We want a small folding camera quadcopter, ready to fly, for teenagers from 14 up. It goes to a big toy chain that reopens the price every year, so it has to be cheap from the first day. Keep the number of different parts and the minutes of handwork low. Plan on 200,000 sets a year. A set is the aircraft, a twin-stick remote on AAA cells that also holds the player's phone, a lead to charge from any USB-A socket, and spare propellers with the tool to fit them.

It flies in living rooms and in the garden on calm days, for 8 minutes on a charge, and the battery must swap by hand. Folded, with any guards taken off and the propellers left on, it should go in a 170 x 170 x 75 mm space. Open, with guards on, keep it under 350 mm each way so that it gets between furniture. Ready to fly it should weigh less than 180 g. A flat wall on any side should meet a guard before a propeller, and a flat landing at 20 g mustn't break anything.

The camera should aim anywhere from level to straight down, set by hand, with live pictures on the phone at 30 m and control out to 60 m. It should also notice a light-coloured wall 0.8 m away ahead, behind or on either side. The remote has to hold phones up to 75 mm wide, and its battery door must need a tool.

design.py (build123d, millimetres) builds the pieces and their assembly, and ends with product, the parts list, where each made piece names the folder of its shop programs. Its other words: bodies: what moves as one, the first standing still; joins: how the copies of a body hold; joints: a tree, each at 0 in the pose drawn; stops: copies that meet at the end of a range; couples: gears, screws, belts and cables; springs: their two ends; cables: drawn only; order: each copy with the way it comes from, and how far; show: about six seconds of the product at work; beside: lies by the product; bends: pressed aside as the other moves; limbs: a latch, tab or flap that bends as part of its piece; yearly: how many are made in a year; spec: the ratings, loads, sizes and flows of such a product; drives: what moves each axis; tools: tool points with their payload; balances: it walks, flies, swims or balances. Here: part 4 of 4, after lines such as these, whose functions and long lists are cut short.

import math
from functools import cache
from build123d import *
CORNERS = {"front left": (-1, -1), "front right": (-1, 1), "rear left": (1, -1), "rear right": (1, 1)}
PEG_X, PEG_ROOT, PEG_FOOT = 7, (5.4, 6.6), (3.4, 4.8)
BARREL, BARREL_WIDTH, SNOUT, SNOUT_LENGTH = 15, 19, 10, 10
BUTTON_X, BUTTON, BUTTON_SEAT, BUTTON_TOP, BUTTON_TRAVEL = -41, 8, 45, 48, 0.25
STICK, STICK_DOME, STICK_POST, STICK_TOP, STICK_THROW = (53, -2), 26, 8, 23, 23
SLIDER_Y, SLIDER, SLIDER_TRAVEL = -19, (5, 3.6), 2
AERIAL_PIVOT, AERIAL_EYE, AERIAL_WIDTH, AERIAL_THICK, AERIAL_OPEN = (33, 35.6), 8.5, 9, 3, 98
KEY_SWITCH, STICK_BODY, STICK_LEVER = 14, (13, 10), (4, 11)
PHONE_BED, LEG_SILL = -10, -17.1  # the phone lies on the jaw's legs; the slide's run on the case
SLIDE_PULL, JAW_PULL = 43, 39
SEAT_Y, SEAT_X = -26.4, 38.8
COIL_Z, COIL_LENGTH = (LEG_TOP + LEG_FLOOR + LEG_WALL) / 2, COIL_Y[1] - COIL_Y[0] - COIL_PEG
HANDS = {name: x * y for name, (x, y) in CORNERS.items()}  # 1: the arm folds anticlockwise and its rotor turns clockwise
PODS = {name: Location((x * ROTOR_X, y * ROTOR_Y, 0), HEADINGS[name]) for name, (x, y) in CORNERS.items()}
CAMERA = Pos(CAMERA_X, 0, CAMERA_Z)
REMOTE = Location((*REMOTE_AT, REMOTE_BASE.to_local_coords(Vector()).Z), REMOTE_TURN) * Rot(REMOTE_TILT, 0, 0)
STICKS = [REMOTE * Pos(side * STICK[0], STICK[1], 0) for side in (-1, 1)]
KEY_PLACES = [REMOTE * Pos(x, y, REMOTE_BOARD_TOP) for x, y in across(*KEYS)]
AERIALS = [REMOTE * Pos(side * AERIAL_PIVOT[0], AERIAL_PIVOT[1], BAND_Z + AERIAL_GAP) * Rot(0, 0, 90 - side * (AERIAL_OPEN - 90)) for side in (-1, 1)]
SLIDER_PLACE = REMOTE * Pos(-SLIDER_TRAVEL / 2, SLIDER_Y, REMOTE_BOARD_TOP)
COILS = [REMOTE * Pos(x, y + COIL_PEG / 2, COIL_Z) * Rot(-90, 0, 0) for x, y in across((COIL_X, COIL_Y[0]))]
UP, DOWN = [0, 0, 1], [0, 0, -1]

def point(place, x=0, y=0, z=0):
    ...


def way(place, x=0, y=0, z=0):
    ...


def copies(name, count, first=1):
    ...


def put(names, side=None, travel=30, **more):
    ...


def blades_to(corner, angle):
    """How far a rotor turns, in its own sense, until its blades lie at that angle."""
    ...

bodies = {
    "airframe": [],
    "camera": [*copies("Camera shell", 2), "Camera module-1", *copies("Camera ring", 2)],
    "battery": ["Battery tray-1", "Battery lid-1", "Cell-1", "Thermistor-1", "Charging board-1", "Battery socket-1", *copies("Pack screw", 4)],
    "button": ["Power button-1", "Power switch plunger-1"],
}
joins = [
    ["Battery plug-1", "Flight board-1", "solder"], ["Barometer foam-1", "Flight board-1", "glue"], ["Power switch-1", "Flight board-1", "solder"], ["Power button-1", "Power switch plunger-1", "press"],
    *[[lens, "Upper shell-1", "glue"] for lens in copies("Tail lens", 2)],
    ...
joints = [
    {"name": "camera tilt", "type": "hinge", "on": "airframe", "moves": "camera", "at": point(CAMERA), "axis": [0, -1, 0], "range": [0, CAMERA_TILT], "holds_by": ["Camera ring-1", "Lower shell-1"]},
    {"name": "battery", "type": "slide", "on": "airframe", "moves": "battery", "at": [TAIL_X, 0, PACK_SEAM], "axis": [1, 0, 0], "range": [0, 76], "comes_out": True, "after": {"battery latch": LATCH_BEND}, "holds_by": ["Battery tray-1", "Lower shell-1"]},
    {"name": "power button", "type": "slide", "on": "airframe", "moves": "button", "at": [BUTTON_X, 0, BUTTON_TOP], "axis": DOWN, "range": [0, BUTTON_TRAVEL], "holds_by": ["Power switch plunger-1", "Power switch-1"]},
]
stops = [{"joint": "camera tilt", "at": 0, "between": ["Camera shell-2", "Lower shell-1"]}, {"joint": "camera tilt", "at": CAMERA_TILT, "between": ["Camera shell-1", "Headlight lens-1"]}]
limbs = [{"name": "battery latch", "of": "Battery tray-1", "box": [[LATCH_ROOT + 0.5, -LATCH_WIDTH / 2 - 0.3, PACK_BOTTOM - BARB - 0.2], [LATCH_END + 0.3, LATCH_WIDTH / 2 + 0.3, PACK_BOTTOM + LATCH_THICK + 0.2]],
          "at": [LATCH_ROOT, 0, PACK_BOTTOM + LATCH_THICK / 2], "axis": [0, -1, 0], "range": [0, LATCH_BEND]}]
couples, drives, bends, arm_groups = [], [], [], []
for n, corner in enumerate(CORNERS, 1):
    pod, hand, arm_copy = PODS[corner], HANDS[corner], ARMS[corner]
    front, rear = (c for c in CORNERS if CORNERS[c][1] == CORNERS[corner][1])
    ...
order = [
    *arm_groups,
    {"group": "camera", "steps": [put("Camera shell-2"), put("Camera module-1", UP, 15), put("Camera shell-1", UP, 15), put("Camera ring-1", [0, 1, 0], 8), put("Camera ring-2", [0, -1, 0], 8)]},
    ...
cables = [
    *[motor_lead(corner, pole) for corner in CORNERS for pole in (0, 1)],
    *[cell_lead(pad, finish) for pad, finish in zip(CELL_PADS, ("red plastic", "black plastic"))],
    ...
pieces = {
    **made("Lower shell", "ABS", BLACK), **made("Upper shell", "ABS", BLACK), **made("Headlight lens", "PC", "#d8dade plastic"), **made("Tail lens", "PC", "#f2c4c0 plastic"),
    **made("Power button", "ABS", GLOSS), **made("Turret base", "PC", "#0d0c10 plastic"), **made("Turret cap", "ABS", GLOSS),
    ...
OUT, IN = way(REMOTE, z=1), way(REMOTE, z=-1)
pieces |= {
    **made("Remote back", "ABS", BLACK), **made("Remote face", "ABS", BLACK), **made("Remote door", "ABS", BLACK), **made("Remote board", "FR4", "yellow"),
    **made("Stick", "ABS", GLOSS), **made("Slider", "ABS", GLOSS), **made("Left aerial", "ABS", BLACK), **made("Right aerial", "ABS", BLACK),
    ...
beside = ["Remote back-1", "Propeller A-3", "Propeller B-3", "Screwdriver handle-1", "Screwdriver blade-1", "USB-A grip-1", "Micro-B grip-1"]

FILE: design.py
for n, (side, hand) in enumerate((("left", -1), ("right", 1)), 1):
    aerial = f"{side.title()} aerial-1"
    bodies |= {f"{side} stick": [f"Stick lever-{n}", f"Stick-{n}"], f"{side} aerial": [aerial, f"Aerial screw-{n}", f"Aerial ring-{n}"]}
    joins += [[f"Stick-{n}", f"Stick lever-{n}", "press"], [f"Stick unit-{n}", "Remote board-1", "solder"]]
    joints += [
        {"name": f"{side} stick", "type": "ball", "on": "airframe", "moves": f"{side} stick", "at": point(STICKS[n - 1]), "axis": OUT, "range": {"tilt": [-STICK_THROW, STICK_THROW], "lean": [-STICK_THROW, STICK_THROW]},
         "holds_by": [f"Stick lever-{n}", f"Stick unit-{n}"]},
        {"name": f"{side} aerial", "type": "hinge", "on": "airframe", "moves": f"{side} aerial", "at": point(AERIALS[n - 1]), "axis": way(REMOTE, z=hand), "range": [0, AERIAL_OPEN], "holds_by": [f"Aerial ring-{n}", "Remote face-1"]},
    ]
    stops += [{"joint": f"{side} aerial", "at": at, "between": [aerial, "Remote face-1"]} for at in (0, AERIAL_OPEN)]
for n, place in enumerate(KEY_PLACES, 1):
    bodies[f"key {n}"] = [f"Remote key-{n}", f"Key plunger-{n}"]
    joins += [[f"Key switch-{n}", "Remote board-1", "solder"], [f"Remote key-{n}", f"Key plunger-{n}", "press"]]
    joints.append({"name": f"key {n}", "type": "slide", "on": "airframe", "moves": f"key {n}", "at": point(place, z=KEY_SWITCH), "axis": IN, "range": [0, BUTTON_TRAVEL], "holds_by": [f"Key plunger-{n}", f"Key switch-{n}"]})
bodies["slider"] = ["Slide lever-1", "Slider-1"]
joins += [["Slider-1", "Slide lever-1", "press"], ["Slide switch-1", "Remote board-1", "solder"], ["Cell holder-1", "Remote board-1", "solder"]]
joints.append({"name": "remote power", "type": "slide", "on": "airframe", "moves": "slider", "at": point(SLIDER_PLACE, z=8), "axis": way(REMOTE, 1), "range": [0, SLIDER_TRAVEL], "holds_by": ["Slide lever-1", "Slide switch-1"]})
bodies |= {"clamp slide": ["Clamp slide-1"], "clamp jaw": ["Clamp jaw-1", *copies("Stop screw", 2)]}
for name, on, travel, fixed in (("clamp slide", "airframe", SLIDE_PULL, "Remote back-1"), ("clamp jaw", "clamp slide", JAW_PULL, "Clamp slide-1")):
    joints.append({"name": name, "type": "slide", "on": on, "moves": name, "at": point(REMOTE, 0, SEAT_Y, PHONE_BED), "axis": way(REMOTE, y=-1), "range": [0, travel], "lifted": True})
    stops += [{"joint": name, "at": at, "between": [bodies[name][0], fixed]} for at in (0, travel)]
springs = [{"copy": f"Clamp spring-{n}", "from": ["clamp jaw", point(place)], "to": ["airframe", point(place, z=COIL_LENGTH)]} for n, place in enumerate(COILS, 1)]
order += [
    {"group": "clamp", "steps": [put("Clamp jaw-1"), put(copies("Clamp spring", 2), IN, 10), put("Clamp slide-1", IN, 15), put(copies("Stop screw", 2), IN, 10)]},
    {"group": "remote back", "steps": [put("Remote back-1"), put("@clamp", path=[way(REMOTE, y=-4.5), way(REMOTE, z=25)])]},
    {"group": "remote board", "steps": [put("Remote board-1"), *[put([f"Key switch-{n}", f"Key plunger-{n}"], OUT, 10) for n in range(1, 9)], *[put([f"Stick unit-{n}", f"Stick lever-{n}"], OUT, 10) for n in (1, 2)],
                                        put(["Slide switch-1", "Slide lever-1"], OUT, 10), put("Cell holder-1", IN, 10), put([*copies("Stick", 2), *copies("Remote key", 8), "Slider-1"], OUT, 15)]},
    {"group": "remote face", "steps": [put("Remote face-1"), put(copies("Aerial ring", 2), OUT, 10), put(["Left aerial-1", "Right aerial-1"], OUT, 10), put(copies("Aerial screw", 2), IN, 12)]},
    {"group": "remote", "steps": [put("@remote face"), put("@remote board", IN), put("@remote back", IN, 40), put(copies("Remote screw", 4), IN),
                                  put(copies("AAA cell", 3), IN), put("Remote door-1", IN, 15), put(copies("Door screw", 2), IN, 12)]},
    put(["Propeller A-3", "Propeller B-3"], UP, 20), put("@remote", UP, 40), put(["Screwdriver handle-1", "Screwdriver blade-1"], UP, 10),
    put(["USB-A grip-1", "USB-A shell-1"], UP, 10), put(["Micro-B grip-1", "Micro-B shell-1"], UP, 10),
]


TURNS, GUARDED_FOLD = 4 * 360, 90  # with the guards on, one arm of each side folds this far
parked = {f"{c} rotor": 2 * TURNS + blades_to(c, 90) for c in CORNERS}
show = [
    {"move": {"power button": BUTTON_TRAVEL, "remote power": SLIDER_TRAVEL}, "seconds": 0.2},
    {"move": {"power button": 0}, "light": True, "seconds": 0.2},
    {"move": {**dict.fromkeys(parked, TURNS), "camera tilt": 60, "left stick.tilt": STICK_THROW}, "seconds": 1.4, "steady": True},
    {"move": {**parked, "camera tilt": 0, "left stick.tilt": 0}, "seconds": 1.4, "steady": True},
    *[{"move": {f"{c} fold": angle for c in CORNERS if HANDS[c] == hand}, "seconds": 0.8} for hand in (1, -1) for angle in (GUARDED_FOLD, 0)],
]
product = {
    "name": "Folding toy camera quadcopter",
    "yearly": 200000,
    "pieces": pieces, "bodies": bodies, "joins": joins, "joints": joints, "stops": stops, "couples": couples, "drives": drives, "limbs": limbs, "bends": bends, "springs": springs, "cables": cables, "order": order,
    "tools": [{"on": "Camera module-1", "at": point(CAMERA, -SNOUT_LENGTH), "payload_kg": 0}],
    "balances": True,
    "beside": beside,
    "show": show,
    "spec": {
        "grams": 275,  # an estimate: 140 g for the aircraft, 135 g for the remote with its cells and the accessories
        "volts": 3.7, "run_hours": 0.14,
        "loads": [{"on": "Pod cover-1", "newtons": 7, "way": UP, "at": point(PODS["front left"], PEG_X)},  # a landing at 20 g
                  {"on": "Propeller A-1", "newtons": 0.6, "way": UP}],  # full thrust
    },
}
